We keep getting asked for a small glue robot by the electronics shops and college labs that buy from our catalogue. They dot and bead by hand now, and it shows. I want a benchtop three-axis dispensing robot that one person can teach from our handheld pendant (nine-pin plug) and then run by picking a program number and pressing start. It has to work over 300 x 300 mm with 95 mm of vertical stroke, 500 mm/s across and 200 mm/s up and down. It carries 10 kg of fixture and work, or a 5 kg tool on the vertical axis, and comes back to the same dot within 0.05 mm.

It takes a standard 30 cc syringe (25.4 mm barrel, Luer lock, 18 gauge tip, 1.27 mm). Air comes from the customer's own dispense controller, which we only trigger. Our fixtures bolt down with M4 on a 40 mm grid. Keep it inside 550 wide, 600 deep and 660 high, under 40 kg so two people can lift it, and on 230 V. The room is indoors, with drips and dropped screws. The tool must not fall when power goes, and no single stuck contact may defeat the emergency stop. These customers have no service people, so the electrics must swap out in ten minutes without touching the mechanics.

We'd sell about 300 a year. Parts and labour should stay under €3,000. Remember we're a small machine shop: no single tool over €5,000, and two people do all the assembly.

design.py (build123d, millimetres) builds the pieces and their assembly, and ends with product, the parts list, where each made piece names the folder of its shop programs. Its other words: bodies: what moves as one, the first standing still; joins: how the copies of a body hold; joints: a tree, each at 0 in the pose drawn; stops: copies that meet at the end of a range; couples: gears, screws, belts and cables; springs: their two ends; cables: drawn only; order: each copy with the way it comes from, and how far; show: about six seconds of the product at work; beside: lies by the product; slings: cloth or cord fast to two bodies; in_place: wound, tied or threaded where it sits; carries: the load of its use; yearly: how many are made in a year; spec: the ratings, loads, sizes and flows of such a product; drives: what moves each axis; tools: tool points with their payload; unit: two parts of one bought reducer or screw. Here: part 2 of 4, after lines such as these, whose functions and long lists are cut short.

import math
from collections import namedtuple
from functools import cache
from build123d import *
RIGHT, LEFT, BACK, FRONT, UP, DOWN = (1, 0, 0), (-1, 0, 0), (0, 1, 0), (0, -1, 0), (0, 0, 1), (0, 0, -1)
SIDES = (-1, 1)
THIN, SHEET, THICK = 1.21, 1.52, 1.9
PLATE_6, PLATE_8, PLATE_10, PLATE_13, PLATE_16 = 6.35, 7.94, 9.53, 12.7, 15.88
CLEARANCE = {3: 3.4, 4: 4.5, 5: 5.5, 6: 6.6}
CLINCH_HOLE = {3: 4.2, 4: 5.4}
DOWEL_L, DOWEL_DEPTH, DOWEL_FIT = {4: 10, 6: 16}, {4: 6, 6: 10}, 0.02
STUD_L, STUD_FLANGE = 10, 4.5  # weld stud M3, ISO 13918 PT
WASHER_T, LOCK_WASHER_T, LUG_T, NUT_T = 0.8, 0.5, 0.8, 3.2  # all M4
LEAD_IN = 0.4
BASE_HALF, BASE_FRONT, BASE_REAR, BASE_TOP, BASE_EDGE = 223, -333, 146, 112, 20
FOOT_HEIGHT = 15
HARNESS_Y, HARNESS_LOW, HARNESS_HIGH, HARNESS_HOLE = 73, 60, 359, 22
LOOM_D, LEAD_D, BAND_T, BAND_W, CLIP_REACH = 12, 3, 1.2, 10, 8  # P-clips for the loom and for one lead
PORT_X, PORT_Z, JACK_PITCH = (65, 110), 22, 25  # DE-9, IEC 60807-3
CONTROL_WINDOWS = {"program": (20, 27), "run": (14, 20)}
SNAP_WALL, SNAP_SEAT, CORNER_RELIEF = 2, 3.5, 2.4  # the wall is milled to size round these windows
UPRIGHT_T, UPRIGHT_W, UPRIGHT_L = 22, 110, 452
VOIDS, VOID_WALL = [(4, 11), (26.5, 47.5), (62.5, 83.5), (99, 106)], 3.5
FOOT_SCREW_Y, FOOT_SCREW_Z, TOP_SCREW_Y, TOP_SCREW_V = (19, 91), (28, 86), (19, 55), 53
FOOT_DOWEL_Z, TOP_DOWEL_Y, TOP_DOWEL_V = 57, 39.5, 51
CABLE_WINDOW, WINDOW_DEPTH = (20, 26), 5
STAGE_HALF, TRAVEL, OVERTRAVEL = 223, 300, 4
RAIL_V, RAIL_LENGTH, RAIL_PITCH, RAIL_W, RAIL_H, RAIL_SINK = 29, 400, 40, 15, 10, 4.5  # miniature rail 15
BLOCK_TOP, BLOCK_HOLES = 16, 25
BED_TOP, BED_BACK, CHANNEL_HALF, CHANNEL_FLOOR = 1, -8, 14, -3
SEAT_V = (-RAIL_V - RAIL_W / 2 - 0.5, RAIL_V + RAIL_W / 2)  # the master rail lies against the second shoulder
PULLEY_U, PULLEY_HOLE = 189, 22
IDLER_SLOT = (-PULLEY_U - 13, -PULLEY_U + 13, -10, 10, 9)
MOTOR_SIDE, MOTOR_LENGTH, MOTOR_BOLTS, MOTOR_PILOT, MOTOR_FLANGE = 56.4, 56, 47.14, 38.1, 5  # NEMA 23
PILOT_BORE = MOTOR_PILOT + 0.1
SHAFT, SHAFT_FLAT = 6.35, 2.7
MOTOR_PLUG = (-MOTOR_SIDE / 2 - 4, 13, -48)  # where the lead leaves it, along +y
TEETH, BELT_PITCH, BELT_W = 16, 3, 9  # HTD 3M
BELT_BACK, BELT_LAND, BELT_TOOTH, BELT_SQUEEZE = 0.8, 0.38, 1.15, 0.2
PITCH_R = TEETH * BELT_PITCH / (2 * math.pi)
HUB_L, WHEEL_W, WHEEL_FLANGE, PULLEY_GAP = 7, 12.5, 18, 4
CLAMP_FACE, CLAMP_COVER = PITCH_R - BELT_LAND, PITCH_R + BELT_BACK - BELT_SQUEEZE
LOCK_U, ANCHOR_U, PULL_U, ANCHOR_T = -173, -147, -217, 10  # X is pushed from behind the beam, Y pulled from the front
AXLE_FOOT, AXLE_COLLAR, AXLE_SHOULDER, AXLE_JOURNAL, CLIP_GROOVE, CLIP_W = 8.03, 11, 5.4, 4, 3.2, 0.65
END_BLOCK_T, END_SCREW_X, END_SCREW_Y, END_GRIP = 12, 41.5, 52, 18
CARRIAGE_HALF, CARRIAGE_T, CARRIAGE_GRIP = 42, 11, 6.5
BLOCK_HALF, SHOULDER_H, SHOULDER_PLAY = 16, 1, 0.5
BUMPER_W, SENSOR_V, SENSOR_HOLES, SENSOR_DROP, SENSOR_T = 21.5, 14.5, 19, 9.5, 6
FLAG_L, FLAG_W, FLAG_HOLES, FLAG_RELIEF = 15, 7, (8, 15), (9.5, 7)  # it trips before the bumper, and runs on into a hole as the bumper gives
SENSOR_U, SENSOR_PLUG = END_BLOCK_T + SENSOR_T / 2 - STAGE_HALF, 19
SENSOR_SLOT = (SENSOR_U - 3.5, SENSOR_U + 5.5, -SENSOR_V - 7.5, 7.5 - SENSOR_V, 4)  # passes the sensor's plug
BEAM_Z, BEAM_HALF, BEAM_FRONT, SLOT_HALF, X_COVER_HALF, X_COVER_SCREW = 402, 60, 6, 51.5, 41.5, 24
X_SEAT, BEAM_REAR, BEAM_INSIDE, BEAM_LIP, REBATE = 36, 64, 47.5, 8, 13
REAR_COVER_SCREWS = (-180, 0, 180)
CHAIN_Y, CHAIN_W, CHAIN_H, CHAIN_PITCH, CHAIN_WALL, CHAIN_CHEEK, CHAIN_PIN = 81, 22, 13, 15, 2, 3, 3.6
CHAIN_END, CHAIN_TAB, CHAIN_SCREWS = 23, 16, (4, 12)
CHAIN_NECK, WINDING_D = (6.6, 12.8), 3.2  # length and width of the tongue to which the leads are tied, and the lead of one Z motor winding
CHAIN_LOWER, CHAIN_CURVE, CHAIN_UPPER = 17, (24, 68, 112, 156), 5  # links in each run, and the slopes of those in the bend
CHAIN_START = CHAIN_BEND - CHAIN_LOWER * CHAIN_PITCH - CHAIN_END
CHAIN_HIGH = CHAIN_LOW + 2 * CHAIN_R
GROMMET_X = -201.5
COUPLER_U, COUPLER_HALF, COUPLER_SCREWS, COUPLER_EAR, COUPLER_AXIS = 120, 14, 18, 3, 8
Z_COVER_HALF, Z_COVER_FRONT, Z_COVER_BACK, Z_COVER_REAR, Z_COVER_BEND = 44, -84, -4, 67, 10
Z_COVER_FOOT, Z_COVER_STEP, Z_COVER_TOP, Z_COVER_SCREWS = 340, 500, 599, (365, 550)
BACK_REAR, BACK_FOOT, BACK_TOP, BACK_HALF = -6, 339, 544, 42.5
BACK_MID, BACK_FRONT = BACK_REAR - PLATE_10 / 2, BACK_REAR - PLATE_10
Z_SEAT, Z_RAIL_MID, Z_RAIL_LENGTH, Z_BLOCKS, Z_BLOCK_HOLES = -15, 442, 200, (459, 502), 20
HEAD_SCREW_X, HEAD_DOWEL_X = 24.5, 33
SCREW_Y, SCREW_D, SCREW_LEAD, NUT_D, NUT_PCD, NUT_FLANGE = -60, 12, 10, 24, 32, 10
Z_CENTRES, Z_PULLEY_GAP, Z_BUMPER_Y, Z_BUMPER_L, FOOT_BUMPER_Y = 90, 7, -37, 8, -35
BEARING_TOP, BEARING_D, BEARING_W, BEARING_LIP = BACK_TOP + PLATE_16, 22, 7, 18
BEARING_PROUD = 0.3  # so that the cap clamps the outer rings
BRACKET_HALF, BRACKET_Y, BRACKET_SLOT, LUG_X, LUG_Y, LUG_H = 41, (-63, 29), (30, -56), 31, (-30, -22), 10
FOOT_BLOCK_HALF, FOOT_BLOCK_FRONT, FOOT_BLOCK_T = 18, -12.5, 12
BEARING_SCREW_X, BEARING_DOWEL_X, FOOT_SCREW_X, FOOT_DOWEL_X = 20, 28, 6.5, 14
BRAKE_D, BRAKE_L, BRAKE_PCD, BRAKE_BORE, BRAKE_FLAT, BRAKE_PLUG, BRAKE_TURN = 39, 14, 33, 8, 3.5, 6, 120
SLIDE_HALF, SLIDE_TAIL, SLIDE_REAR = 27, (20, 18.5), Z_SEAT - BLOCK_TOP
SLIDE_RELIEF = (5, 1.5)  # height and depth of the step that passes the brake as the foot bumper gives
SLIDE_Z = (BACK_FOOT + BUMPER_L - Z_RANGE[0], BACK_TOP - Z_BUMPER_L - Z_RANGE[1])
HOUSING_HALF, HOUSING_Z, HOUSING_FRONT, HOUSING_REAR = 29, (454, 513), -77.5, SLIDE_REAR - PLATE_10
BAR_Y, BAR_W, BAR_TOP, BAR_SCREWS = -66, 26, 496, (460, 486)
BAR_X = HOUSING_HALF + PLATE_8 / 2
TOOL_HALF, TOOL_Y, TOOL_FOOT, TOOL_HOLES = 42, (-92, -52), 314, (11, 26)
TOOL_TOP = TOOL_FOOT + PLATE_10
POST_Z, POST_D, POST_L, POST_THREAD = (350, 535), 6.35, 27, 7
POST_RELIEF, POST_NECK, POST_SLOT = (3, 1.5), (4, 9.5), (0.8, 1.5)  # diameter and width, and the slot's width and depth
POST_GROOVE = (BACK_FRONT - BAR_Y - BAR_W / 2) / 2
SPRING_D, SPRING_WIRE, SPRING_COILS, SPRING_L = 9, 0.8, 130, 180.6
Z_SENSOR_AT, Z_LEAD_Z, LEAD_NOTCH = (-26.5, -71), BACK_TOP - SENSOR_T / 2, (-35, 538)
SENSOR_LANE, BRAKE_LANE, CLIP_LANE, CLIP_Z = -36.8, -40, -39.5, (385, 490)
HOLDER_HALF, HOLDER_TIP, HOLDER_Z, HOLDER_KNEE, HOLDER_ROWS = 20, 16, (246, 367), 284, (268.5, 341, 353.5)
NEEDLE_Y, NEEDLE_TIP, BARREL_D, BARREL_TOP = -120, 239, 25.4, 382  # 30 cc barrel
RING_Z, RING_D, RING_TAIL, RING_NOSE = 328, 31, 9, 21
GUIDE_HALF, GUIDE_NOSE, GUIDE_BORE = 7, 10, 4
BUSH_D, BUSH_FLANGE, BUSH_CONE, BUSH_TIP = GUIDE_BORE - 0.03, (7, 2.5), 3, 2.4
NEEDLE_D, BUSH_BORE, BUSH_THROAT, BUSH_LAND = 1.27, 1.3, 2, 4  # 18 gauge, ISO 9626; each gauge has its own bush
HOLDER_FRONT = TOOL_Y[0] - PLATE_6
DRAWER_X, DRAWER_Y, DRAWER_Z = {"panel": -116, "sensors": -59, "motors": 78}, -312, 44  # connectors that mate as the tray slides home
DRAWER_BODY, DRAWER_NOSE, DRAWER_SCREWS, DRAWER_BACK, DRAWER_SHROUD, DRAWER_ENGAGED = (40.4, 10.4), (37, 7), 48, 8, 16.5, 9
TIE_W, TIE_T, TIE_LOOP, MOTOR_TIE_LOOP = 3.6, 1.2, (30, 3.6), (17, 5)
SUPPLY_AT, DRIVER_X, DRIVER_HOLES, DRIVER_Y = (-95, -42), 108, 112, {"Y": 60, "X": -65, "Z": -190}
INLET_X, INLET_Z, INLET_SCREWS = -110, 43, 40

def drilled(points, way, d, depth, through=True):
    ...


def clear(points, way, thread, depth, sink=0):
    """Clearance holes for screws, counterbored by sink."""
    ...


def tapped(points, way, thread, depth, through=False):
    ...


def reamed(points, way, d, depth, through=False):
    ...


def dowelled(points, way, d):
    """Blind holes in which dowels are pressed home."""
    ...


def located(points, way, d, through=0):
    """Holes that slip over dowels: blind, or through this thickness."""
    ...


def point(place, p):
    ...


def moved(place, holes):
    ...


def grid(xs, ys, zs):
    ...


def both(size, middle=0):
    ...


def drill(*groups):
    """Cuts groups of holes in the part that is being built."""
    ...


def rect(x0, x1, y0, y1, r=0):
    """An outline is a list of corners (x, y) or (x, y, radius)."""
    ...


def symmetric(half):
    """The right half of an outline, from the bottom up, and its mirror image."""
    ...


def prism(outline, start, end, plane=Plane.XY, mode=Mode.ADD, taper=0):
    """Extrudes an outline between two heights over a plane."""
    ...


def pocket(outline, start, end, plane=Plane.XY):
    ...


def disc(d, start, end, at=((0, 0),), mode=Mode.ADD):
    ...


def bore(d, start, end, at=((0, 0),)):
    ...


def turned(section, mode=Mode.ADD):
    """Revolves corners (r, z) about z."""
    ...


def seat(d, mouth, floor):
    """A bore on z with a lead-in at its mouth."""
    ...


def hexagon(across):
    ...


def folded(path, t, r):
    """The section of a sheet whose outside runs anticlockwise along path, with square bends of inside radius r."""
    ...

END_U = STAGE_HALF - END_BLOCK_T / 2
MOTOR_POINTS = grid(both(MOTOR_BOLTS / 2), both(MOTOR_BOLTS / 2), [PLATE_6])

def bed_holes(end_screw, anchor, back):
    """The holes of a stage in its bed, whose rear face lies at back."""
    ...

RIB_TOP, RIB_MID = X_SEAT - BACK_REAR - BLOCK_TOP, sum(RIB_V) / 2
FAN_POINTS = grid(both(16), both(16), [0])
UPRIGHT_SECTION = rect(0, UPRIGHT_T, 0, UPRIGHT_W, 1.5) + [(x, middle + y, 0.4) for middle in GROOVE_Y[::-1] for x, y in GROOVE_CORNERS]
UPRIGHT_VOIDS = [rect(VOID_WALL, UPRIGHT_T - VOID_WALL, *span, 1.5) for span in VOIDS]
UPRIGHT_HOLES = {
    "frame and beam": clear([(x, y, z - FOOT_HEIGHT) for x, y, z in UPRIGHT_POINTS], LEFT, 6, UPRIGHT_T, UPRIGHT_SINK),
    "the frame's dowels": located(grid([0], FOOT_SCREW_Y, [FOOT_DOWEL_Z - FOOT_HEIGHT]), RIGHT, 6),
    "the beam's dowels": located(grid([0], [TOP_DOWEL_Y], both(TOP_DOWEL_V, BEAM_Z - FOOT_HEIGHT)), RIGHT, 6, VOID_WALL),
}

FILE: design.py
CABLE_WINDOWS = [rect(*both(CABLE_WINDOW[0] / 2, HARNESS_Y), *both(CABLE_WINDOW[1] / 2, z - FOOT_HEIGHT), 5) for z in (HARNESS_LOW, HARNESS_HIGH)]


def make_right_upright():
    with BuildPart() as upright:
        prism(UPRIGHT_SECTION, 0, UPRIGHT_L)
        for void in UPRIGHT_VOIDS:
            pocket(void, 0, UPRIGHT_L)
        drill(*UPRIGHT_HOLES.values())
    return upright.part


def make_left_upright():
    with BuildPart() as upright:
        mirror(make_right_upright(), Plane.YZ)
        for window in CABLE_WINDOWS:
            pocket(window, -WINDOW_DEPTH, 0, Plane.YZ)
    return upright.part


BEAM_FACE, BEAM_BACK = X_SEAT - BEAM_FRONT, X_SEAT - BEAM_REAR
BEAM_SECTION = symmetric([
    (BEAM_INSIDE, BED_BACK, 3), (BEAM_INSIDE, BEAM_BACK, 1), (BEAM_HALF - SHEET, BEAM_BACK, 1), (BEAM_HALF - SHEET, BEAM_BACK + REBATE, 0.4),
    (BEAM_HALF, BEAM_BACK + REBATE, 0.4), (BEAM_HALF, BEAM_FACE - 3, 1), (BEAM_HALF - 3, BEAM_FACE, 1), (SLOT_HALF, BEAM_FACE, 0.5),
    (SLOT_HALF, BEAM_FACE - BEAM_LIP, 0.5), (BEAM_INSIDE, BEAM_FACE - BEAM_LIP, 0.5), (BEAM_INSIDE, BED_TOP, 0.4),
    (CHANNEL_HALF, BED_TOP, 0.5), (CHANNEL_HALF, CHANNEL_FLOOR, 1),
])
X_BED_HOLES = bed_holes(END_SCREW_X, ANCHOR_U, BED_BACK)
BEAM_HOLES = {
    **X_BED_HOLES,
    "uprights": [h for s in SIDES for h in tapped(grid([s * STAGE_HALF], both(TOP_SCREW_V), [X_SEAT - y for y in TOP_SCREW_Y]), (-s, 0, 0), 6, 14)],
    "dowels": [h for s in SIDES for h in dowelled(grid([s * STAGE_HALF], both(TOP_DOWEL_V), [X_SEAT - TOP_DOWEL_Y]), (-s, 0, 0), 6)],
    "coupler": tapped(grid([COUPLER_U], both(COUPLER_SCREWS), [0]), DOWN, 3, -BED_BACK, True),
    "rear cover": [h for s in SIDES for h in tapped(grid(REAR_COVER_SCREWS, [s * (BEAM_HALF - SHEET)], [BEAM_BACK + REBATE / 2]), (0, -s, 0), 3, 6)],
}


def make_beam():
    with BuildPart() as beam:
        prism(BEAM_SECTION, *both(STAGE_HALF), Plane.YZ)
        pocket(rect(*both(STAGE_HALF), *SEAT_V), 0, BED_TOP)
        for outline in (IDLER_SLOT, SENSOR_SLOT):
            pocket(rect(*outline), BED_BACK, 0)
        bore(PULLEY_HOLE, BED_BACK, 0, [(PULLEY_U, 0)])
        drill(*BEAM_HOLES.values())
    return beam.part


def make_x_front_cover():
    with BuildPart() as cover:
        prism(rect(*both(STAGE_HALF - 0.3), *both(X_COVER_HALF), 1), 0, THICK)
        bore(CLEARANCE[3], 0, THICK, grid(both(END_U), both(X_COVER_SCREW), [0]))
    return cover.part


def make_x_rear_cover():  # origin at the height of the beam's centre line
    front = BEAM_REAR - REBATE + 0.5
    with BuildPart() as cover:
        prism(folded([(front, -BEAM_HALF), (UPRIGHT_W, -BEAM_HALF), (UPRIGHT_W, BEAM_HALF), (front, BEAM_HALF)], SHEET, SHEET), *both(STAGE_HALF - 0.3), Plane.YZ)
        bore(3.8, *both(BEAM_HALF), [(x, BEAM_REAR - REBATE / 2) for x in REAR_COVER_SCREWS])
        bore(20, 0, BEAM_HALF, [(GROMMET_X, CHAIN_Y)])
        bore(CLINCH_HOLE[3], 0, BEAM_HALF, [(CHAIN_START + x, CHAIN_Y) for x in CHAIN_SCREWS])
    return cover.part


# ---------------------------------------------------------------- head

def upright_at(y, z):
    """Where a piece that is drawn flat stands in the head, its top face to the front."""
    return Plane((0, y, z), x_dir=RIGHT, z_dir=FRONT).location


def own(place, groups):
    """Holes given in the head, in the coordinates of the piece that stands at place."""
    return {name: moved(place.inverse(), holes) for name, holes in groups.items()}


BACK_AT, SLIDE_AT, HOLDER_AT = upright_at(BACK_REAR, BACK_FOOT), upright_at(SLIDE_REAR, SLIDE_Z[0]), upright_at(TOOL_Y[0], HOLDER_Z[0])
BEARING_AT, FOOT_BLOCK_AT, HOUSING_AT = Pos(0, SCREW_Y, BACK_TOP), Pos(0, SCREW_Y, BACK_FOOT), Pos(0, SCREW_Y, HOUSING_Z[0])
Z_MOTOR_AT, BAR_AT, TOOL_AT = Pos(0, SCREW_Y + Z_CENTRES, BEARING_TOP), Pos(0, BAR_Y, TOOL_TOP), Pos(0, TOOL_Y[0], TOOL_FOOT)
RING_AT, GUIDE_AT = Pos(0, NEEDLE_Y, RING_Z), Pos(0, NEEDLE_Y, HOLDER_Z[0])
CHAIN_BRACKET_TOP = CHAIN_HIGH - CHAIN_H / 2
CHAIN_BRACKET_SCREWS, CHAIN_BRACKET_DROP = (3, 16), 12

BACK_OUTLINE = rect(*both(BACK_HALF), 0, BACK_TOP - BACK_FOOT, 0.5)
BACK_NOTCH = rect(LEAD_NOTCH[0], -BACK_HALF - 5, LEAD_NOTCH[1] - BACK_FOOT, BACK_TOP - BACK_FOOT + 5, 2)  # the leads of sensor and brake are laid into it
Z_SEAT_X = (-RAIL_W / 2, RAIL_W / 2 + SHOULDER_PLAY)
Z_RAIL_POINTS = [(0, Z_SEAT, Z_RAIL_MID + RAIL_PITCH * k) for k in range(-2, 3)]
BACK_HOLES = own(BACK_AT, {
    "rail": tapped(Z_RAIL_POINTS, BACK, 3, BACK_REAR - Z_SEAT, True),
    "carriage": clear(grid(both(HEAD_SCREW_X), [BACK_FRONT], both(RIB_MID, BEAM_Z)), BACK, 4, PLATE_10),
    "spring posts": tapped(grid(both(BAR_X), [BACK_FRONT], [POST_Z[1]]), BACK, 4, PLATE_10, True),
    "chain bracket": tapped(grid(CHAIN_BRACKET_SCREWS, [BACK_FRONT], [CHAIN_BRACKET_TOP - CHAIN_BRACKET_DROP]), BACK, 3, PLATE_10, True),
    "the carriage's dowels": located([(s * HEAD_DOWEL_X, BACK_FRONT, BEAM_Z + s * RIB_MID) for s in SIDES], BACK, 4, PLATE_10),
    "lead clips": tapped(grid([CLIP_LANE + LEAD_D / 2 + CLIP_REACH], [BACK_FRONT], CLIP_Z), BACK, 4, PLATE_10, True),
    "bearing block": tapped(grid(both(BEARING_SCREW_X), [BACK_MID], [BACK_TOP]), DOWN, 4, 11),
    "foot block": tapped(grid(both(FOOT_SCREW_X), [BACK_MID], [BACK_FOOT]), UP, 4, 11),
    "dowels": [h for x, z, way in ((BEARING_DOWEL_X, BACK_TOP, DOWN), (FOOT_DOWEL_X, BACK_FOOT, UP)) for h in dowelled(grid(both(x), [BACK_MID], [z]), way, 4)],
    "cover": [h for s in SIDES for h in tapped([(s * BACK_HALF, BACK_MID, Z_COVER_SCREWS[0])], (-s, 0, 0), 3, 7)],
})


def make_z_back_plate():
    with BuildPart() as plate:
        prism(BACK_OUTLINE, 0, PLATE_10)
        pocket(rect(*Z_SEAT_X, 0, BACK_TOP - BACK_FOOT), BACK_REAR - Z_SEAT, PLATE_10)  # the rail's seat and shoulder
        pocket(BACK_NOTCH, 0, PLATE_10)
        drill(*BACK_HOLES.values())
    return plate.part


CAP_POINTS = grid(both(11), both(11), [PLATE_16])
BEARING_FLOOR = PLATE_16 + BEARING_PROUD - 2 * BEARING_W
BEARING_OUTLINE = symmetric([(BACK_HALF, -18, 8), (BACK_HALF, BACK_REAR - SCREW_Y, 0.5)])
BEARING_HOLES = {"cap": tapped(CAP_POINTS, DOWN, 3, 8)} | own(BEARING_AT, {
    "back plate": clear(grid(both(BEARING_SCREW_X), [BACK_MID], [BEARING_TOP]), DOWN, 4, PLATE_16, 4.5),
    "dowels": located(grid(both(BEARING_DOWEL_X), [BACK_MID], [BEARING_TOP]), DOWN, 4, PLATE_16),
    "motor bracket": tapped(grid(both(BRACKET_SLOT[0]), [SCREW_Y + Z_CENTRES + BRACKET_SLOT[1]], [BEARING_TOP]), DOWN, 4, 10.5),
    "bumper": tapped([(0, Z_BUMPER_Y, BACK_TOP)], UP, 4, 7.5),
    "sensor": tapped(grid(both(SENSOR_HOLES / 2, Z_SENSOR_AT[0]), [Z_SENSOR_AT[1] + SENSOR_DROP], [BACK_TOP]), UP, 3, 7),
    "flag": drilled([(*Z_SENSOR_AT, BACK_TOP)], UP, *FLAG_RELIEF, False),
    "cover": [h for s in SIDES for h in tapped([(s * BACK_HALF, BACK_MID, Z_COVER_SCREWS[1])], (-s, 0, 0), 3, 7)],
})


def make_z_bearing_block():
    with BuildPart() as block:
        prism(BEARING_OUTLINE, 0, PLATE_16)
        bore(BEARING_LIP, 0, PLATE_16)
        seat(BEARING_D, PLATE_16, BEARING_FLOOR)  # H7
        drill(*BEARING_HOLES.values())
    return block.part


def make_bearing_cap():
    with BuildPart() as cap:
        prism(rect(*both(16), *both(16), 4), 0, THICK)
        bore(BEARING_LIP, 0, THICK)
        bore(CLEARANCE[3], 0, THICK, CAP_POINTS)
    return cap.part


FOOT_BLOCK_OUTLINE = symmetric([(FOOT_BLOCK_HALF, FOOT_BLOCK_FRONT, 6), (FOOT_BLOCK_HALF, BACK_REAR - SCREW_Y + 1, 2)])
FOOT_BEARING_D, FOOT_BEARING_W, FOOT_BEARING_LIP, FOOT_SEAT = 13, 5, 10.5, 6.5  # bearing 686
BRAKE_POINTS = [Vector(0, BRAKE_PCD / 2).rotate(Axis.Z, 120 * k) for k in range(3)]
FOOT_BLOCK_HOLES = {"brake": clear(BRAKE_POINTS, DOWN, 3, FOOT_BLOCK_T)} | own(FOOT_BLOCK_AT, {
    "back plate": clear(grid(both(FOOT_SCREW_X), [BACK_MID], [BACK_FOOT - FOOT_BLOCK_T]), UP, 4, FOOT_BLOCK_T, 4.5),
    "dowels": located(grid(both(FOOT_DOWEL_X), [BACK_MID], [BACK_FOOT]), DOWN, 4, FOOT_BLOCK_T),
    "bumper": tapped([(0, FOOT_BUMPER_Y, BACK_FOOT)], DOWN, 4, 7.5),
})


def make_z_foot_block():
    with BuildPart() as block:
        prism(FOOT_BLOCK_OUTLINE, -FOOT_BLOCK_T, 0)
        bore(FOOT_BEARING_LIP, -FOOT_BLOCK_T, 0)
        seat(FOOT_BEARING_D, 0, -FOOT_SEAT)  # H7, the bearing floats
        drill(*FOOT_BLOCK_HOLES.values())
    return block.part


BRACKET_OUTLINE = rect(*both(BRACKET_HALF), *BRACKET_Y, 4)
BRACKET_SLOTS = [rect(*both(2.25, x), *both(6, BRACKET_SLOT[1] + 1.5), 2.2) for x in both(BRACKET_SLOT[0])]  # 5 forward to fit the belt, 2 back to tension it
BRACKET_LUGS = [rect(s * LUG_X, s * BRACKET_HALF, *LUG_Y) for s in SIDES]
BRACKET_HOLES = {
    "motor": tapped(MOTOR_POINTS, DOWN, 4, PLATE_6, True),
    "jack screws": tapped(grid(both((LUG_X + BRACKET_HALF) / 2), [LUG_Y[1]], [-LUG_H / 2]), FRONT, 4, LUG_Y[1] - LUG_Y[0], True),
}


def make_z_motor_bracket():
    with BuildPart() as bracket:
        prism(BRACKET_OUTLINE, 0, PLATE_6)
        for lug, slot in zip(BRACKET_LUGS, BRACKET_SLOTS):
            prism(lug, -LUG_H, 0)
            pocket(slot, 0, PLATE_6)
        seat(PILOT_BORE, 0, PLATE_6)
        drill(*BRACKET_HOLES.values())
    return bracket.part


SLIDE_OUTLINE = symmetric([  # its narrow tail leaves the head's screws free for a driver
    (SLIDE_TAIL[0], 0, 2), (*SLIDE_TAIL, 5.5), (SLIDE_HALF, SLIDE_TAIL[1], 1), (SLIDE_HALF, SLIDE_Z[1] - SLIDE_Z[0], 2),
])
Z_BLOCK_SEAT = (-BLOCK_HALF, BLOCK_HALF + SHOULDER_PLAY)  # the blocks lie against the first shoulder, as their rail does
HOUSING_SCREWS = (both(21), (472, 498))
HOUSING_DOWELS = grid(HOUSING_SCREWS[0], [HOUSING_REAR], [sum(HOUSING_SCREWS[1]) / 2])
Z_BLOCK_POINTS = [p for z in Z_BLOCKS for p in grid(both(BLOCK_HOLES / 2), [HOUSING_REAR], both(Z_BLOCK_HOLES / 2, z))]
SLIDE_HOLES = own(SLIDE_AT, {
    "guide blocks": clear(Z_BLOCK_POINTS, BACK, 3, PLATE_10, PLATE_10 - CARRIAGE_GRIP),
    "nut housing": tapped(grid(HOUSING_SCREWS[0], [HOUSING_REAR], HOUSING_SCREWS[1]), BACK, 4, PLATE_10 + SHOULDER_H, True),
    "dowels": dowelled(HOUSING_DOWELS, BACK, 4),
})


def make_z_slide_plate():
    with BuildPart() as plate:
        prism(SLIDE_OUTLINE, -SHOULDER_H, PLATE_10)
        pocket(rect(*Z_BLOCK_SEAT, 0, SLIDE_Z[1] - SLIDE_Z[0]), -SHOULDER_H, 0)
        pocket(rect(*both(SLIDE_HALF), 0, SLIDE_RELIEF[0]), PLATE_10 - SLIDE_RELIEF[1], PLATE_10)
        drill(*SLIDE_HOLES.values())
    return plate.part


NUT_BORE = NUT_D + 0.5
NUT_POINTS = grid(both(NUT_PCD / math.sqrt(8)), both(NUT_PCD / math.sqrt(8)), [0])
HOUSING_OUTLINE = rect(*both(HOUSING_HALF), HOUSING_FRONT - SCREW_Y, HOUSING_REAR - SCREW_Y, 0.5)
HOUSING_HOLES = {"ball nut": tapped(NUT_POINTS, UP, 4, 8)} | own(HOUSING_AT, {
    "slide plate": clear(grid(HOUSING_SCREWS[0], [HOUSING_FRONT], HOUSING_SCREWS[1]), BACK, 4, HOUSING_REAR - HOUSING_FRONT),
    "dowels": located(HOUSING_DOWELS, FRONT, 4),
    "bars": [h for s in SIDES for h in tapped(grid([s * HOUSING_HALF], both(6, BAR_Y), BAR_SCREWS), (-s, 0, 0), 4, 9.5)],
    "flag": tapped([(Z_SENSOR_AT[0] + s, Z_SENSOR_AT[1], HOUSING_Z[1]) for s in FLAG_HOLES], DOWN, 3, 7),
})


def make_nut_housing():
    with BuildPart() as housing:
        prism(HOUSING_OUTLINE, 0, HOUSING_Z[1] - HOUSING_Z[0])
        seat(NUT_BORE, 0, HOUSING_Z[1] - HOUSING_Z[0])  # the nut is tightened last, once the screw runs in its bearings
        drill(*HOUSING_HOLES.values())
    return housing.part


BAR_OUTLINE = rect(*both(BAR_W / 2), 0, BAR_TOP - TOOL_TOP, 0.5)
BAR_HOLES = own(BAR_AT, {
    "nut housing": clear(grid([PLATE_8 / 2], both(6, BAR_Y), BAR_SCREWS), LEFT, 4, PLATE_8),
    "tool plate": tapped(grid([0], both(6, BAR_Y), [TOOL_TOP]), UP, 4, 9),
    "spring post": tapped([(0, BAR_Y + BAR_W / 2, POST_Z[0])], FRONT, 4, 9),
})


def make_z_bar():
    with BuildPart() as bar:
        prism(BAR_OUTLINE, *both(PLATE_8 / 2), Plane.YZ)
        drill(*BAR_HOLES.values())
    return bar.part


TOOL_D, TOOL_NOTCH = TOOL_Y[1] - TOOL_Y[0], BRAKE_D / 2 + 1  # at home the notch goes round the foot block
TOOL_OUTLINE = symmetric([
    (TOOL_HALF, 0, 1.5), (TOOL_HALF, TOOL_D, 1.5), (TOOL_NOTCH, TOOL_D, 1.5), (TOOL_NOTCH, SCREW_Y - TOOL_Y[0] - TOOL_NOTCH, TOOL_NOTCH - 0.5),
])
TOOL_ROW = TOOL_FOOT + PLATE_10 / 2
TOOL_PLATE_HOLES = own(TOOL_AT, {
    "bars": clear(grid(both(BAR_X), both(6, BAR_Y), [TOOL_FOOT]), UP, 4, PLATE_10, 4.5),
    "holder": tapped(grid(both(TOOL_HOLES[0]), [TOOL_Y[0]], [TOOL_ROW]), BACK, 4, 9.5),
    "other tools": tapped(grid(both(TOOL_HOLES[1]), [TOOL_Y[0]], [TOOL_ROW]), BACK, 4, 11),
})


def make_tool_plate():
    with BuildPart() as plate:
        prism(TOOL_OUTLINE, 0, PLATE_10)
        drill(*TOOL_PLATE_HOLES.values())
    return plate.part


def make_spring_post():
    r = POST_D / 2
    with BuildPart() as post:
        turned([(0, -POST_THREAD), (1.5, -POST_THREAD), (2, 0.5 - POST_THREAD), (2, 0), (r, 0), (r, POST_L - LEAD_IN), (r - LEAD_IN, POST_L), (0, POST_L)])
        turned(rect(POST_RELIEF[0] / 2, r, -POST_RELIEF[1], 0), Mode.SUBTRACT)
        turned(rect(POST_NECK[0] / 2, r, *both(POST_NECK[1] / 2, POST_GROOVE)), Mode.SUBTRACT)  # takes the spring's hook
        pocket(rect(*both(POST_D), *both(POST_SLOT[0] / 2)), POST_L - POST_SLOT[1], POST_L)
    return post.part


def make_z_spring():
    with BuildPart() as spring:
        turned(rect(SPRING_D / 2 - SPRING_WIRE, SPRING_D / 2, 0, SPRING_L))
    return spring.part


def make_chain_bracket():
    with BuildPart() as bracket:
        prism(folded([(CHAIN_Y + CHAIN_W / 2 - BACK_REAR, 0), (0, 0), (0, -CHAIN_BRACKET_DROP - 6)], SHEET, SHEET), -3, CHAIN_END - 1, Plane.YZ)
        bore(CLINCH_HOLE[3], -SHEET, 0, [(x, CHAIN_Y - BACK_REAR) for x in CHAIN_SCREWS])
        drill(clear(grid(CHAIN_BRACKET_SCREWS, [0], [-CHAIN_BRACKET_DROP]), BACK, 3, SHEET))
    return bracket.part


def make_z_cover():  # z = 0 at its lower edge
    wrap = [(-Z_COVER_HALF, Z_COVER_REAR), (-Z_COVER_HALF, Z_COVER_FRONT), (Z_COVER_HALF, Z_COVER_FRONT), (Z_COVER_HALF, Z_COVER_REAR)]
    with BuildPart() as cover:
        prism(folded(wrap, THIN, Z_COVER_BEND), 0, Z_COVER_TOP - Z_COVER_FOOT)
        pocket(rect(Z_COVER_BACK, Z_COVER_REAR + 5, -5, Z_COVER_STEP - Z_COVER_FOOT, 1), *both(Z_COVER_HALF), Plane.YZ)
        drill(drilled([(Z_COVER_HALF, BACK_MID, z - Z_COVER_FOOT) for z in Z_COVER_SCREWS], LEFT, 3.8, 2 * Z_COVER_HALF))
    return cover.part


def make_z_cover_cap():  # top and rear wall; z = 0 on top
    half, drop = Z_COVER_HALF - THIN, CHAIN_BRACKET_TOP + 1 - Z_COVER_TOP
    with BuildPart() as cap:
        prism(folded([(Z_COVER_REAR, drop), (Z_COVER_REAR, 0), (Z_COVER_FRONT, 0)], THIN, THIN), *both(half), Plane.YZ)
        prism(symmetric([(half, Z_COVER_FRONT + THIN, Z_COVER_BEND), (half, Z_COVER_REAR)]), drop, 0, mode=Mode.INTERSECT)
        pocket(rect(-Z_COVER_HALF - 5, -22, drop - 5, drop + 12, 3), -Z_COVER_REAR, 0, Plane.XZ)  # cable way
    return cap.part


HOLDER_OUTLINE = symmetric([(HOLDER_TIP, 0, 1), (HOLDER_HALF, HOLDER_KNEE - HOLDER_Z[0], 20), (HOLDER_HALF, HOLDER_Z[1] - HOLDER_Z[0], 4)])
RING_POINTS = grid(both(5), [HOLDER_FRONT], [RING_Z + PLATE_8 / 2])
GUIDE_POINTS = grid(both(3.5), [HOLDER_FRONT], [HOLDER_Z[0] + PLATE_10 / 2])
HOLDER_HOLES = own(HOLDER_AT, {
    "tool plate": clear(grid(both(TOOL_HOLES[0]), [HOLDER_FRONT], [TOOL_ROW]), BACK, 4, PLATE_6, 3),
    "other heights": clear(grid(both(TOOL_HOLES[0]), [HOLDER_FRONT], HOLDER_ROWS), BACK, 4, PLATE_6),  # for other tools; the soft limit of Z is set to suit
    "ring and guide": clear(RING_POINTS + GUIDE_POINTS, BACK, 3, PLATE_6),
})


def make_syringe_plate():
    with BuildPart() as plate:
        prism(HOLDER_OUTLINE, 0, PLATE_6)
        drill(*HOLDER_HOLES.values())
    return plate.part


RING_BORE = BARREL_D + 0.3
RING_HOLES = own(RING_AT, {"plate": tapped(RING_POINTS, FRONT, 3, 6.5)}) | {"thumb screw": tapped([(0, -RING_NOSE, PLATE_8 / 2)], BACK, 4, 9, True)}


def make_syringe_ring():
    with BuildPart() as ring:
        with BuildSketch() as outline:
            Circle(RING_D / 2)
            Rectangle(2 * RING_TAIL, HOLDER_FRONT - NEEDLE_Y, align=(Align.CENTER, Align.MIN))
            Rectangle(10, RING_NOSE, align=(Align.CENTER, Align.MAX))
            fillet([v for v in outline.vertices() if 1 < abs(v.Y) < RING_D / 2], 4)
        extrude(amount=PLATE_8)
        seat(RING_BORE, PLATE_8, 0)
        drill(*RING_HOLES.values())
    return ring.part


GUIDE_OUTLINE = symmetric([(GUIDE_HALF, -GUIDE_NOSE, 2), (GUIDE_HALF, HOLDER_FRONT - NEEDLE_Y, 0.5)])
GUIDE_HOLES = own(GUIDE_AT, {"plate": tapped(GUIDE_POINTS, FRONT, 3, 6.5)}) | {
    "needle": reamed([(0, 0, PLATE_10)], DOWN, GUIDE_BORE, PLATE_10, True),
    "lock screw": tapped([(0, -GUIDE_NOSE, PLATE_10 / 2)], BACK, 3, GUIDE_NOSE - 1, True),
}


def make_needle_guide():
    with BuildPart() as guide:
        prism(GUIDE_OUTLINE, 0, PLATE_10)
        drill(*GUIDE_HOLES.values())
    return guide.part


BUSH_TOP = PLATE_10 + BUSH_FLANGE[1]

def make_needle_bush():  # z = 0 on the guide's underside
    flange, r = BUSH_FLANGE[0] / 2, BUSH_D / 2
    with BuildPart() as bush:
        turned([(0, -BUSH_CONE), (BUSH_TIP / 2, -BUSH_CONE), (r, 0), (r, PLATE_10), (flange, PLATE_10), (flange, BUSH_TOP), (0, BUSH_TOP)])
        drill(drilled([(0, 0, BUSH_TOP)], DOWN, BUSH_THROAT, BUSH_TOP + BUSH_CONE - BUSH_LAND, False))
        bore(BUSH_BORE, -BUSH_CONE, BUSH_TOP)
        seat(BUSH_THROAT, BUSH_TOP, PLATE_10)
    return bush.part


# ---------------------------------------------------------------- standard parts

HEADS = {  # head diameter, height over the work, and key
    "ISO4762": {3: (5.5, 3, 2.5), 4: (7, 4, 3), 5: (8.5, 5, 4), 6: (10, 6, 5)},
    "ISO7380": {3: (5.7, 1.65, 2), 4: (7.6, 2.2, 2.5)},
    "ISO10642": {3: (6.72, 0, 2)},
    "ISO4026": {3: (3, 0, 1.5)},
}


@cache
def make_screw(standard, d, length):
    head, height, key = HEADS[standard][d]
    crown = {
        "ISO4762": [(d / 2, 0), (head / 2, 0), (head / 2, 0.9 * height), (head / 2 - 0.1 * height, height)],
        "ISO7380": [(d / 2, 0), (head / 2, 0), (head / 2, 0.15 * height), (0.38 * head, 0.75 * height, height), (0.22 * head, height)],
        "ISO10642": [(d / 2, (d - head) / 2), (head / 2, 0)],
        "ISO4026": [(d / 2, 0)],
    }[standard]
    with BuildPart() as screw:
        turned([(0, -length), (0.38 * d, -length), (d / 2, 0.12 * d - length), *crown, (0, height)])
        pocket(hexagon(key), height - 0.55 * key, height)
    return screw.part


def make_nut(d, across, height):
    with BuildPart() as nut:
        prism(hexagon(across), 0, height)
        bore(d, 0, height)
    return nut.part


def make_ring(inside, outside, height):
    with BuildPart() as ring:
        turned(rect(inside / 2, outside / 2, 0, height))
    return ring.part


def make_outer_ring(inside, outside, width):
    race = inside / 2 + 0.6 * (outside - inside) / 2
    with BuildPart() as ring:
        turned(rect(race, outside / 2, 0, width))
        turned(rect(inside / 2 + 0.1, race, 0.3, width - 0.3))  # balls and shields
    return ring.part


def make_clinch_nut(d, body, height):
    with BuildPart() as nut:
        disc(body, 0, height)
        disc(CLINCH_HOLE[d], -0.9, 0)
        bore(d, -0.9, height)
    return nut.part


def make_pin(d, length):
    with BuildPart() as pin:
        disc(d, 0, length)
        chamfer(pin.edges().group_by(Axis.Z)[-1], LEAD_IN)
    return pin.part


def make_weld_stud():
    with BuildPart() as stud:
        turned([(0, 0), (STUD_FLANGE / 2, 0), (STUD_FLANGE / 2, 1), (1.5, 1), (1.5, STUD_L - LEAD_IN), (1.5 - LEAD_IN, STUD_L), (0, STUD_L)])
    return stud.part


def make_dowel(d):
    with BuildPart() as dowel:
        disc(d, 0, DOWEL_L[d])
        chamfer(dowel.edges().filter_by(GeomType.CIRCLE), d / 10)
    return dowel.part


def make_p_clip(d):  # the cable runs along y over the origin; the screw is at +x
    r, screw = d / 2 + BAND_T, d / 2 + CLIP_REACH
    with BuildPart() as clip:
        prism([(0, -BAND_W / 2), (screw + 5, -BAND_W / 2, 4), (screw + 5, BAND_W / 2, 4), (0, BAND_W / 2)], 0, 2 * BAND_T)
        with Locations(Plane.XZ):
            disc(2 * r, *both(BAND_W / 2), [(0, r)])
            bore(d, *both(BAND_W / 2), [(0, r)])
        bore(4.4, 0, 2 * BAND_T, [(screw, 0)])
    return clip.part


def make_cable_tie(width, height):  # through two slots in the tray, whose top is z = 0, and drawn tight over its leads
    with BuildPart() as tie:
        for t, mode in ((TIE_T, Mode.ADD), (0, Mode.SUBTRACT)):
            prism(symmetric([(width / 2 + t, -THIN - t, t), (width / 2 + t, height + t, height / 2 + t)]), *both(TIE_W / 2), Plane.XZ, mode)
        prism(rect(*both(3.2), *both(3.1), 1), -THIN - 4.6, -THIN)
    return tie.part


def make_chain_tie():  # round the leads, which lie along x, and the tongue under them
    half, top = CHAIN_NECK[1] / 2, WINDING_D / 2
    with BuildPart() as tie:
        for t, mode in ((TIE_T, Mode.ADD), (0, Mode.SUBTRACT)):
            prism(symmetric([(half + t, -top - CHAIN_WALL - t, t), (half + t, top + t, top + t)]), *both(TIE_W / 2), Plane.YZ, mode)
        prism(rect(*both(3.1), *both(3.2, -CHAIN_WALL / 2), 1), -half - 4.6, -half, Plane.XZ)
    return tie.part


def make_e_clip():
    with BuildPart() as clip:
        turned(rect(CLIP_GROOVE / 2, 3.5, 0, 0.6))
        pocket(rect(0, 4, -1.3, 1.3), 0, 0.6)
    return clip.part


def make_thumb_screw():
    with BuildPart() as screw:
        disc(4, -16, 0)
        turned([(0, 0), (8, 0, 0.5), (8, 3.5, 0.5), (0, 3.5)])
        with PolarLocations(8.2, 30):
            Cylinder(0.5, 8, mode=Mode.SUBTRACT)
    return screw.part


def make_foot():
    with BuildPart() as foot:
        turned([(2.65, 0), (15, 0), (12.5, -FOOT_HEIGHT, 1.5), (5.5, -FOOT_HEIGHT), (5.5, -4.2), (2.65, -4.2)])
    return foot.part


def make_bumper(length):
    with BuildPart() as bumper:
        turned([(0, -6), (2, -6), (2, 0), (5, 0), (5, length, 1), (0, length)])
    return bumper.part


def make_grommet():
    with BuildPart() as grommet:
        turned(rect(7.5, 11.5, -SHEET - 2, 2, 1.2))
        turned(rect(10, 13, -SHEET, 0), Mode.SUBTRACT)
    return grommet.part


def make_blanking_cap(length):  # flush in the top of an upright
    half = UPRIGHT_T / 2 - VOID_WALL
    with BuildPart() as plug:
        prism(rect(*both(half + 0.02), *both(length / 2 + 0.02), 1.5), -10, 0)
        pocket(rect(*both(half - 1.2), *both(length / 2 - 1.2), 0.5), -10, -2)
    return plug.part


def make_earth_lug():
    with BuildPart() as lug:
        disc(8, 0, LUG_T)
        prism(rect(-8, 0, -2, 2), 0, LUG_T)
        prism(rect(-2.2, 2.2, 0, 4.4, 1.8), -18, -7, Plane.YZ)
        bore(4.3, 0, LUG_T)
    return lug.part


# ---------------------------------------------------------------- bought drive parts

def rail_section(play):
    wide, waist = RAIL_W / 2 + play, 6.3 + play
    return symmetric([(wide, -play), (wide, 4.5), (waist, 5.8), (waist, 6.8), (wide, 8), (wide, RAIL_H + play)])


def make_rail(length):
    with BuildPart() as rail:
        prism(rail_section(0), *both(length / 2), Plane.YZ)
        with Locations((0, 0, RAIL_H)), GridLocations(RAIL_PITCH, 0, length // RAIL_PITCH, 1):
            CounterBoreHole(1.75, 3, RAIL_SINK)
    return rail.part


def block_threads(pitch):
    return tapped(grid(both(pitch / 2), both(BLOCK_HOLES / 2), [BLOCK_TOP]), DOWN, 3, 4, True)


def make_guide_block(length, steel, pitch):
    with BuildPart() as block:
        prism(rect(*both(steel / 2), *both(BLOCK_HALF)), 4, BLOCK_TOP)
        prism(rect(*both(length / 2), *both(15.5)), 4, BLOCK_TOP - 0.6)  # end caps and wipers
        pocket(rail_section(0.15), *both(length), Plane.YZ)
        drill(block_threads(pitch))
    return block.part


def make_motor_case():
    half, bolt = MOTOR_SIDE / 2, MOTOR_BOLTS / 2
    with BuildPart() as case:
        prism(rect(*both(half), *both(half), 4), -MOTOR_LENGTH, 0)
        for x, y, _ in grid(SIDES, SIDES, [0]):
            pocket(rect(x * (bolt - 4.8), x * 2 * half, y * (bolt - 4.8), y * 2 * half, 4.5), -MOTOR_LENGTH, -MOTOR_FLANGE)
        disc(MOTOR_PILOT, 0, 1.6)
        bore(5.1, -MOTOR_FLANGE, 0, MOTOR_POINTS)
        bore(SHAFT + 0.1, 3 - MOTOR_LENGTH, 1.6)
        bore(32.4, -42.5, -9.5)
        x, y, z = MOTOR_PLUG
        prism(rect(*both(4, x), *both(7)), *both(6, z))  # keyed side-entry socket
        prism(rect(*both(3, x), 7, y), *both(5, z))  # and its plug
    return case.part


def make_motor_rotor():
    with BuildPart() as rotor:
        disc(SHAFT, 3.5 - MOTOR_LENGTH, 21)
        chamfer(rotor.edges().group_by(Axis.Z)[-1], LEAD_IN)
        disc(32, -42.4, -9.6)
        shaft_flats(5, 21)
    return rotor.part


def shaft_flats(start, end):
    pocket([(SHAFT_FLAT, -SHAFT), (SHAFT, -SHAFT), (SHAFT, SHAFT), (-SHAFT, SHAFT), (-SHAFT, SHAFT_FLAT), (SHAFT_FLAT, SHAFT_FLAT)], start, end)


@cache
def toothed_wheel():
    with BuildPart() as wheel:
        with BuildSketch():
            Circle(CLAMP_FACE)
            with PolarLocations(CLAMP_FACE - 0.28, TEETH, 180 / TEETH):
                Circle(1, mode=Mode.SUBTRACT)
        extrude(amount=WHEEL_W)
        disc(WHEEL_FLANGE, 0, 1)
        disc(WHEEL_FLANGE, WHEEL_W - 1, WHEEL_W)
    return wheel.part


PULLEY_THREADS = tapped([(8, 0, HUB_L / 2)], LEFT, 3, 5.5, True) + tapped([(0, 8, HUB_L / 2)], FRONT, 3, 5.5, True)


def make_pulley():
    with BuildPart() as pulley:
        disc(16, 0, HUB_L)
        add(Pos(0, 0, HUB_L) * toothed_wheel())
        bore(SHAFT, 0, HUB_L + WHEEL_W)
        drill(PULLEY_THREADS)
    return pulley.part


def make_idler():
    with BuildPart() as idler:
        add(toothed_wheel())
        bore(8, 0, WHEEL_W)
        for start in (0, WHEEL_W - 4):
            bore(8.99, start, start + 4)  # N7 for bearing 684
    return idler.part


def make_belt(centres):
    """The belt round two pulleys on x; the clamp joins the ends of an open one into the same loop."""
    half_turn = math.pi * PITCH_R

    def along(s, depth):
        side, s = (1, s) if s < centres + half_turn else (-1, s - centres - half_turn)
        turn, r = max(s - centres, 0) / PITCH_R, PITCH_R - depth
        return side * (min(s, centres) - centres / 2 + r * math.sin(turn)), side * r * math.cos(turn), -BELT_W / 2

    tooth = [(-0.95, BELT_LAND), (-0.5, BELT_LAND + BELT_TOOTH), (0.5, BELT_LAND + BELT_TOOTH), (0.95, BELT_LAND)]
    inside = Wire.make_polygon([along((k + 0.5) * BELT_PITCH + s, depth) for k in range(2 * centres // BELT_PITCH + TEETH) for s, depth in tooth])
    with BuildSketch(Plane.XY.offset(-BELT_W / 2)) as back:
        SlotCenterToCenter(centres, 2 * (PITCH_R + BELT_BACK))
    with BuildPart() as belt:
        extrude(Face(back.sketch.face().outer_wire(), [inside]), amount=BELT_W, dir=UP)
    return belt.part


SCREW_FOOT, SCREW_SHOULDER = BACK_FOOT - 0.3 - BEARING_TOP, BEARING_FLOOR - PLATE_16  # z = 0 on top of the bearing block
THREAD_FOOT, LOCK_NUT_H = SCREW_FOOT + BRAKE_L + 2, 6.5


def make_ball_screw():
    with BuildPart() as screw:
        disc(6.008, SCREW_FOOT - FOOT_BEARING_W, SCREW_FOOT)  # m5
        disc(8, SCREW_FOOT, BEARING_PROUD + LOCK_NUT_H)
        disc(SCREW_D, THREAD_FOOT, SCREW_SHOULDER)
        pocket(rect(BRAKE_FLAT, SCREW_D, *both(SCREW_D)), SCREW_FOOT, THREAD_FOOT - 1)  # drives the brake's rotor
        disc(SHAFT, 0, Z_PULLEY_GAP + HUB_L + WHEEL_W - 1)
        shaft_flats(Z_PULLEY_GAP + 0.5, 30)
    return screw.part


def make_ball_nut():
    with BuildPart() as nut:
        disc(40, -NUT_FLANGE, 0)
        prism(rect(*both(21), *both(15)), -NUT_FLANGE, 0, mode=Mode.INTERSECT)
        disc(NUT_D, 0, 30)
        bore(SCREW_D + 0.1, -NUT_FLANGE, 30)
        bore(CLEARANCE[4], -NUT_FLANGE, 0, NUT_POINTS)
    return nut.part


BRAKE_THREADS = tapped(BRAKE_POINTS, UP, 3, 5)


def make_brake():  # coil, armature and pressure plate
    with BuildPart() as brake:
        turned(rect(5.5, BRAKE_D / 2, 0, BRAKE_L))
        bore(26, 9, 12.2)
        with Locations((0, 0, BRAKE_L / 2)), PolarLocations(BRAKE_D / 2, 1, BRAKE_TURN):
            Box(2 * BRAKE_PLUG, 6, 5)  # keyed socket and its plug
        drill(BRAKE_THREADS)
    return brake.part


def make_brake_rotor():
    with BuildPart() as rotor:
        disc(10.6, 3, BRAKE_L - 0.5)
        disc(25.6, 9.1, 12.1)
        with BuildSketch():
            Circle(BRAKE_BORE / 2 + 0.02)
            with Locations((BRAKE_FLAT + 0.02, 0)):
                Rectangle(BRAKE_BORE, BRAKE_BORE, align=(Align.MIN, Align.CENTER), mode=Mode.SUBTRACT)
        extrude(amount=BRAKE_L, mode=Mode.SUBTRACT)
    return rotor.part


def make_lock_nut():
    with BuildPart() as nut:
        disc(12, 0, 2.5)
        prism(hexagon(13), 2.5, LOCK_NUT_H)
        bore(8, 0, LOCK_NUT_H)
    return nut.part


SENSOR_POINTS = grid(both(SENSOR_HOLES / 2), [-SENSOR_DROP], [SENSOR_T])


def make_sensor():  # it lies flat; the flag passes through its slot along z
    with BuildPart() as sensor:
        prism(rect(*both(12.5), *both(3, -SENSOR_DROP), 2), 0, SENSOR_T)
        prism(rect(*both(6.3), -SENSOR_DROP, 2), 0, SENSOR_T)
        pocket(rect(*both(2.5), 3 - SENSOR_DROP, 2), 0, SENSOR_T)
        prism(rect(*both(4), -SENSOR_PLUG, -SENSOR_DROP), 0.5, SENSOR_T - 0.5)  # keyed socket and its plug
        bore(3.2, 0, SENSOR_T, SENSOR_POINTS)
    return sensor.part


def chain_cheeks(start, end, pin=None, eye=None):
    """The two side plates of a link from x = start to end, lapped inside round a pin and outside round an eye; it bends toward +y."""
    r, inner, lap = CHAIN_H / 2, CHAIN_W / 2 - CHAIN_CHEEK, (CHAIN_W - CHAIN_CHEEK) / 2
    for side in SIDES:
        prism(rect(start, end, -r, r), side * inner, side * CHAIN_W / 2)
        for x, way, tongue in ((pin, 1, (inner, lap - 0.1)), (eye, -1, (lap + 0.1, CHAIN_W / 2))):
            if x is not None:
                pocket([(x, 0), (x + way * r, CHAIN_H), (x, CHAIN_H)], side * inner, side * CHAIN_W / 2)
                bore(CHAIN_H + 0.3, side * inner, side * CHAIN_W / 2, [(x, 0)])
                disc(CHAIN_H - 0.1, side * tongue[0], side * tongue[1], [(x, 0)])
                prism(rect(x + way, x + way * (r + 0.5), -r, r - CHAIN_WALL), side * tongue[0], side * tongue[1])
        if pin is not None:
            disc(CHAIN_PIN, side * inner, side * (CHAIN_W / 2 - 0.5), [(pin, 0)])
    if eye is not None:
        bore(CHAIN_PIN, *both(CHAIN_W / 2), [(eye, 0)])


def chain_end(way):
    """An end bracket that reaches from its pivot along x, with its foot on that side in y and a tongue for a cable tie."""
    r, neck_end = CHAIN_H / 2, CHAIN_END + CHAIN_NECK[0]
    tongue = (way * WINDING_D / 2, way * (WINDING_D / 2 + CHAIN_WALL))
    with BuildPart() as end:
        chain_cheeks(0, way * CHAIN_END, **{"pin" if way > 0 else "eye": 0})
        prism(rect(way * (CHAIN_END - CHAIN_TAB), way * CHAIN_END, way * (r - CHAIN_WALL), way * r), *both(CHAIN_W / 2))
        prism(rect(way * (CHAIN_END - 1), way * CHAIN_END, tongue[0], way * r), *both(CHAIN_W / 2))
        prism(rect(way * CHAIN_END, way * neck_end, *tongue), *both(CHAIN_NECK[1] / 2))
        prism(rect(way * neck_end, way * (neck_end + CHAIN_WALL), *tongue), *both(CHAIN_W / 2 - CHAIN_CHEEK))
        drill(clear([(way * (CHAIN_END - x), 0, 0) for x in CHAIN_SCREWS], (0, way, 0), 3, r))
    return end.part


def make_cable_chain():  # drawn flat; origin at the pivot of its fixed end
    with BuildPart() as link:
        chain_cheeks(0, CHAIN_PITCH, pin=0, eye=CHAIN_PITCH)
        for y in both((CHAIN_H - CHAIN_WALL) / 2):
            prism(rect(*both(3.5, CHAIN_PITCH / 2), *both(CHAIN_WALL / 2, y)), *both(CHAIN_W / 2 - CHAIN_CHEEK))
    pivots, ends = [Pos(0, 0, 0)], [chain_end(way) for way in SIDES]
    for slope in [0] * (CHAIN_LOWER - 1) + list(CHAIN_CURVE) + [180] * (CHAIN_UPPER + 1):
        pivots.append(Pos(point(pivots[-1], (CHAIN_PITCH, 0, 0))) * Rot(0, 0, slope))
    with BuildPart() as chain:
        add([ends[0], *[pivot * link.part for pivot in pivots[:-1]], pivots[-1] * ends[1]])
    return chain.part


# ---------------------------------------------------------------- bought electrics, controls and syringe

SUPPLY_THREADS = tapped(grid(both(25), both(75), [0]), UP, 4, 4, True)
SUPPLY_HALF, TERMINAL_PITCH, TERMINAL_Z = 107.5, 9.5, 12


def make_power_supply():  # terminals at +y
    with BuildPart() as supply:
        prism(rect(*both(57.5), *both(SUPPLY_HALF)), 0, 30)
        pocket(rect(*both(56), SUPPLY_HALF - 17, SUPPLY_HALF), 18, 30)
        for k in range(-4, 5):
            pocket(rect(*both(4, k * TERMINAL_PITCH), SUPPLY_HALF - 12, SUPPLY_HALF), TERMINAL_Z + 2, 18)
        disc(6, TERMINAL_Z + 2, TERMINAL_Z + 4, [(k * TERMINAL_PITCH, SUPPLY_HALF - 6) for k in range(-4, 5)])
        with Locations((0, -8, 30)), GridLocations(34, 12, 3, 14):
            Box(28, 4, 2, mode=Mode.SUBTRACT)
        drill(SUPPLY_THREADS)
    return supply.part


def make_terminal_cover():
    with BuildPart() as cover:
        prism(folded([(SUPPLY_HALF + 1.2, TERMINAL_Z + 2), (SUPPLY_HALF + 1.2, 19.2), (SUPPLY_HALF - 16, 19.2)], 1.2, 0), *both(46), Plane.YZ)
    return cover.part


DRIVER_PLUGS, DRIVER_FACE = {"step": (-32, 30), "power": (8, 12), "motor": (30, 22)}, -46  # place and length along the driver


def make_driver():
    with BuildPart() as driver:
        prism(rect(*both(37.5), *both(59), 2), 0, 4)
        prism(rect(*both(37.5), *both(50)), 4, 34)
        for y, length in DRIVER_PLUGS.values():
            prism(rect(DRIVER_FACE, 0, *both(length / 2, y)), *both(6, TERMINAL_Z))
        with Locations((8, 0, 34)), GridLocations(8, 0, 7, 1):
            Box(5, 100, 12, mode=Mode.SUBTRACT)
        bore(3.5, 0, 4, [(0, y) for y in both(DRIVER_HOLES / 2)])
    return driver.part


INLET_TABS, INLET_DEPTH, INLET_BODY = (-10, 0, 10), 32, (23.6, 13.6)


def make_mains_inlet():  # IEC 60320 C14
    with BuildPart() as inlet:
        prism(symmetric([(6, -25, 4), (25.75, -15.5, 2), (25.75, 15.5, 2), (6, 25, 4)]), 0, 3)
        prism(rect(*both(INLET_BODY[0]), *both(INLET_BODY[1]), 2), -24, 0)
        pocket([(-21.5, -12), (-10, -12), (-5.5, -7), (-5.5, 7), (-10, 12), (-21.5, 12)], -15, 3)
        for x, y in ((-15.5, -7), (-11.5, 0), (-15.5, 7)):
            prism(rect(*both(2, x), *both(1, y)), -15, -2)
        prism(rect(-3.5, 4, *both(11), 1), 3, 4)  # fuse drawer
        prism([(7, 3), (21, 3), (21, 6.5), (14, 4.5), (7, 4)], *both(9.5), Plane.XZ)  # rocker
        for x in INLET_TABS:
            prism(rect(*both(2.4, x), *both(0.4)), -INLET_DEPTH, -24)
        with Locations(*grid([0], both(INLET_SCREWS / 2), [3])):
            CounterSinkHole(CLEARANCE[3] / 2, HEADS["ISO10642"][3][0] / 2, counter_sink_angle=90)
    return inlet.part


def make_inlet_boot():
    (x, y), end = INLET_BODY, -INLET_DEPTH - 2
    with BuildPart() as boot:
        prism(rect(*both(x + 1.2), *both(y + 1.2), 3), end - 1.2, -SHEET)
        pocket(rect(*both(x - 0.02), *both(y - 0.02), 2), end, -SHEET)
        pocket(rect(*both(13), *both(2.5), 2), end - 1.2, end)
    return boot.part


DRAWER_THREADS = tapped([(x, 0, 0) for x in both(DRAWER_SCREWS / 2)], DOWN, 3, 4, True)
DRAWER_GAP = DRAWER_Y + THIN - BASE_FRONT


def drawer_housing(length):
    """The flange and body of either half of a drawer connector; z = 0 on the wiring side of its sheet."""
    prism(rect(*both(DRAWER_SCREWS / 2 + 3.5), *both(7), 2), -4, 0)
    prism(rect(*both(DRAWER_BODY[0] / 2), *both(DRAWER_BODY[1] / 2), 1), -DRAWER_BACK, length)
    drill(DRAWER_THREADS)


def make_drawer_socket():
    (x, y), floor = (size / 2 + 0.1 for size in DRAWER_NOSE), DRAWER_SHROUD - DRAWER_ENGAGED - 1
    with BuildPart() as socket:
        drawer_housing(DRAWER_SHROUD)
        pocket(rect(*both(x), *both(y)), floor, DRAWER_SHROUD)
        chamfer(socket.faces().sort_by(Axis.Z)[-1].inner_wires()[0].edges(), 0.8)
        prism(rect(*both(x - 2), *both(0.8)), floor, DRAWER_SHROUD - 2)  # its two rows of contacts
    return socket.part


def make_drawer_plug():
    (x, y), mouth = (size / 2 for size in DRAWER_NOSE), DRAWER_GAP - DRAWER_SHROUD
    with BuildPart() as plug:
        drawer_housing(mouth - 1.5)
        prism(rect(*both(x), *both(y)), 0, mouth + DRAWER_ENGAGED)
        chamfer(plug.faces().sort_by(Axis.Z)[-1].edges(), 1)
        pocket(rect(*both(x - 1.8), *both(0.8)), mouth, mouth + DRAWER_ENGAGED)
    return plug.part


COUPLER_WAYS = {"Z motor": -5.5, "Z home": 2, "brake": 7.5}


def make_coupler():  # the leads plug into both ends, along y
    with BuildPart() as coupler:
        prism(rect(*both(5), *both(COUPLER_SCREWS + 4.5), 3), 0, COUPLER_EAR)
        prism(rect(*both(11.5), *both(8), 1), 0, COUPLER_AXIS + 5)
        for name, x in COUPLER_WAYS.items():
            prism(rect(*both(4.5 if name == "Z motor" else 2.5, x), *both(COUPLER_HALF)), *both(3.5, COUPLER_AXIS))
        bore(CLEARANCE[3], 0, COUPLER_EAR, [(0, y) for y in both(COUPLER_SCREWS)])
    return coupler.part


def make_fan():
    with BuildPart() as fan:
        prism(rect(*both(20), *both(20), 3), 0, 10)
        bore(37.4, 0, 10)
        bore(3.5, 0, 10, FAN_POINTS)
        disc(21, 0, 9.5)
        with Locations((0, 0, 0.75)), PolarLocations(14.5, 3):
            Box(10, 2, 1.5)
        with Locations((0, 0, 6)), PolarLocations(13.5, 7):
            Box(8, 8, 0.8, rotation=(40, 0, 0))
    return fan.part


PORT_THREADS = tapped([(x, 0, 0) for x in both(JACK_PITCH / 2)], DOWN, 3, 5, True)
PORT_DEPTH = 9


def make_port():  # DE-9
    with BuildPart() as port:
        prism(rect(*both(15.4), *both(6.25), 1.5), -1, 0)
        prism(rect(*both(9.5), *both(5), 2), -PORT_DEPTH, 0)
        disc(5.4, -5, 0, [(x, 0) for x in both(JACK_PITCH / 2)])
        prism(symmetric([(7.9, -4.6, 2.6), (9.5, 4.6, 2.6)]), 0, 6)
        pocket(symmetric([(7.5, -4.1, 2.1), (8.9, 4.1, 2.1)]), 0.5, 6)
        disc(1, 0, 5, [(2.77 * (k - 2), 1.42) for k in range(5)] + [(2.77 * (k - 1.5), -1.42) for k in range(4)])
        drill(PORT_THREADS)
    return port.part


def make_jack_screw():
    with BuildPart() as screw:
        prism(hexagon(4.8), 0, 4.8)
        disc(3, -6, 0)
        bore(2.8, 1, 4.8)
    return screw.part


CONTROL_DEPTH = {"lamp": 20, "purge": 28, "program": 28, "run": 22, "start": 28, "stop": 47}
LABEL_T, STOP_TRAVEL, BUTTON_TRAVEL = 0.6, 4, 2


def make_lamp():
    with BuildPart() as lamp:
        turned([(0, -CONTROL_DEPTH["lamp"]), (3, -CONTROL_DEPTH["lamp"]), (3, 0), (4, 0), (4, 1), (3, 2.5), (2, 2.5), (2, 1), (2.4, 1), (2.4, 0), (0, 0)])
    return lamp.part


def make_lamp_lens():
    with BuildPart() as lens:
        turned([(0, 0), (2.4, 0), (2.4, 1), (2, 1), (2, 4.5, 1.8), (0, 4.5)])
    return lens.part


def make_purge_body():
    with BuildPart() as body:
        disc(16, -CONTROL_DEPTH["purge"], 0)
        turned([(0, 0), (10, 0), (10, 6, 0.8), (0, 6)])
        bore(16.6, 1, 6)
    return body.part


def make_purge_cap():
    with BuildPart() as cap:
        turned([(0, 1 + BUTTON_TRAVEL), (8.2, 1 + BUTTON_TRAVEL), (8.2, 8, 1), (0, 8)])
    return cap.part


def make_start_body():
    with BuildPart() as body:
        disc(16, -CONTROL_DEPTH["start"], 0)
        prism(rect(*both(10), *both(13.5), 1), 0, 7)
        pocket(rect(*both(8), *both(11.5), 1), 1.5, 7)
    return body.part


def make_start_cap():
    with BuildPart() as cap:
        prism(rect(*both(7.9), *both(11.4), 1), 1.5 + BUTTON_TRAVEL, 8.5)
        fillet(cap.edges().group_by(Axis.Z)[-1], 0.6)
    return cap.part


def snap_in_body(name, width, height):
    """The bezel, body and two barbs of a switch that snaps into its window."""
    w, h = (size / 2 - 0.1 for size in CONTROL_WINDOWS[name])
    prism(rect(*both(width / 2), *both(height / 2), 0.6), 0, 2)
    prism(rect(*both(w), *both(h)), -CONTROL_DEPTH[name], 0)
    prism(symmetric([(w, -SNAP_WALL - 4), (w + 0.5, -SNAP_WALL)]), *both(3), Plane.XZ)  # its barbs are stepped for walls of 0.8 to 3
    for side in SIDES:
        pocket(rect(side * (w - 2), side * (w - 1), *both(h)), -SNAP_WALL - 16, -0.5)
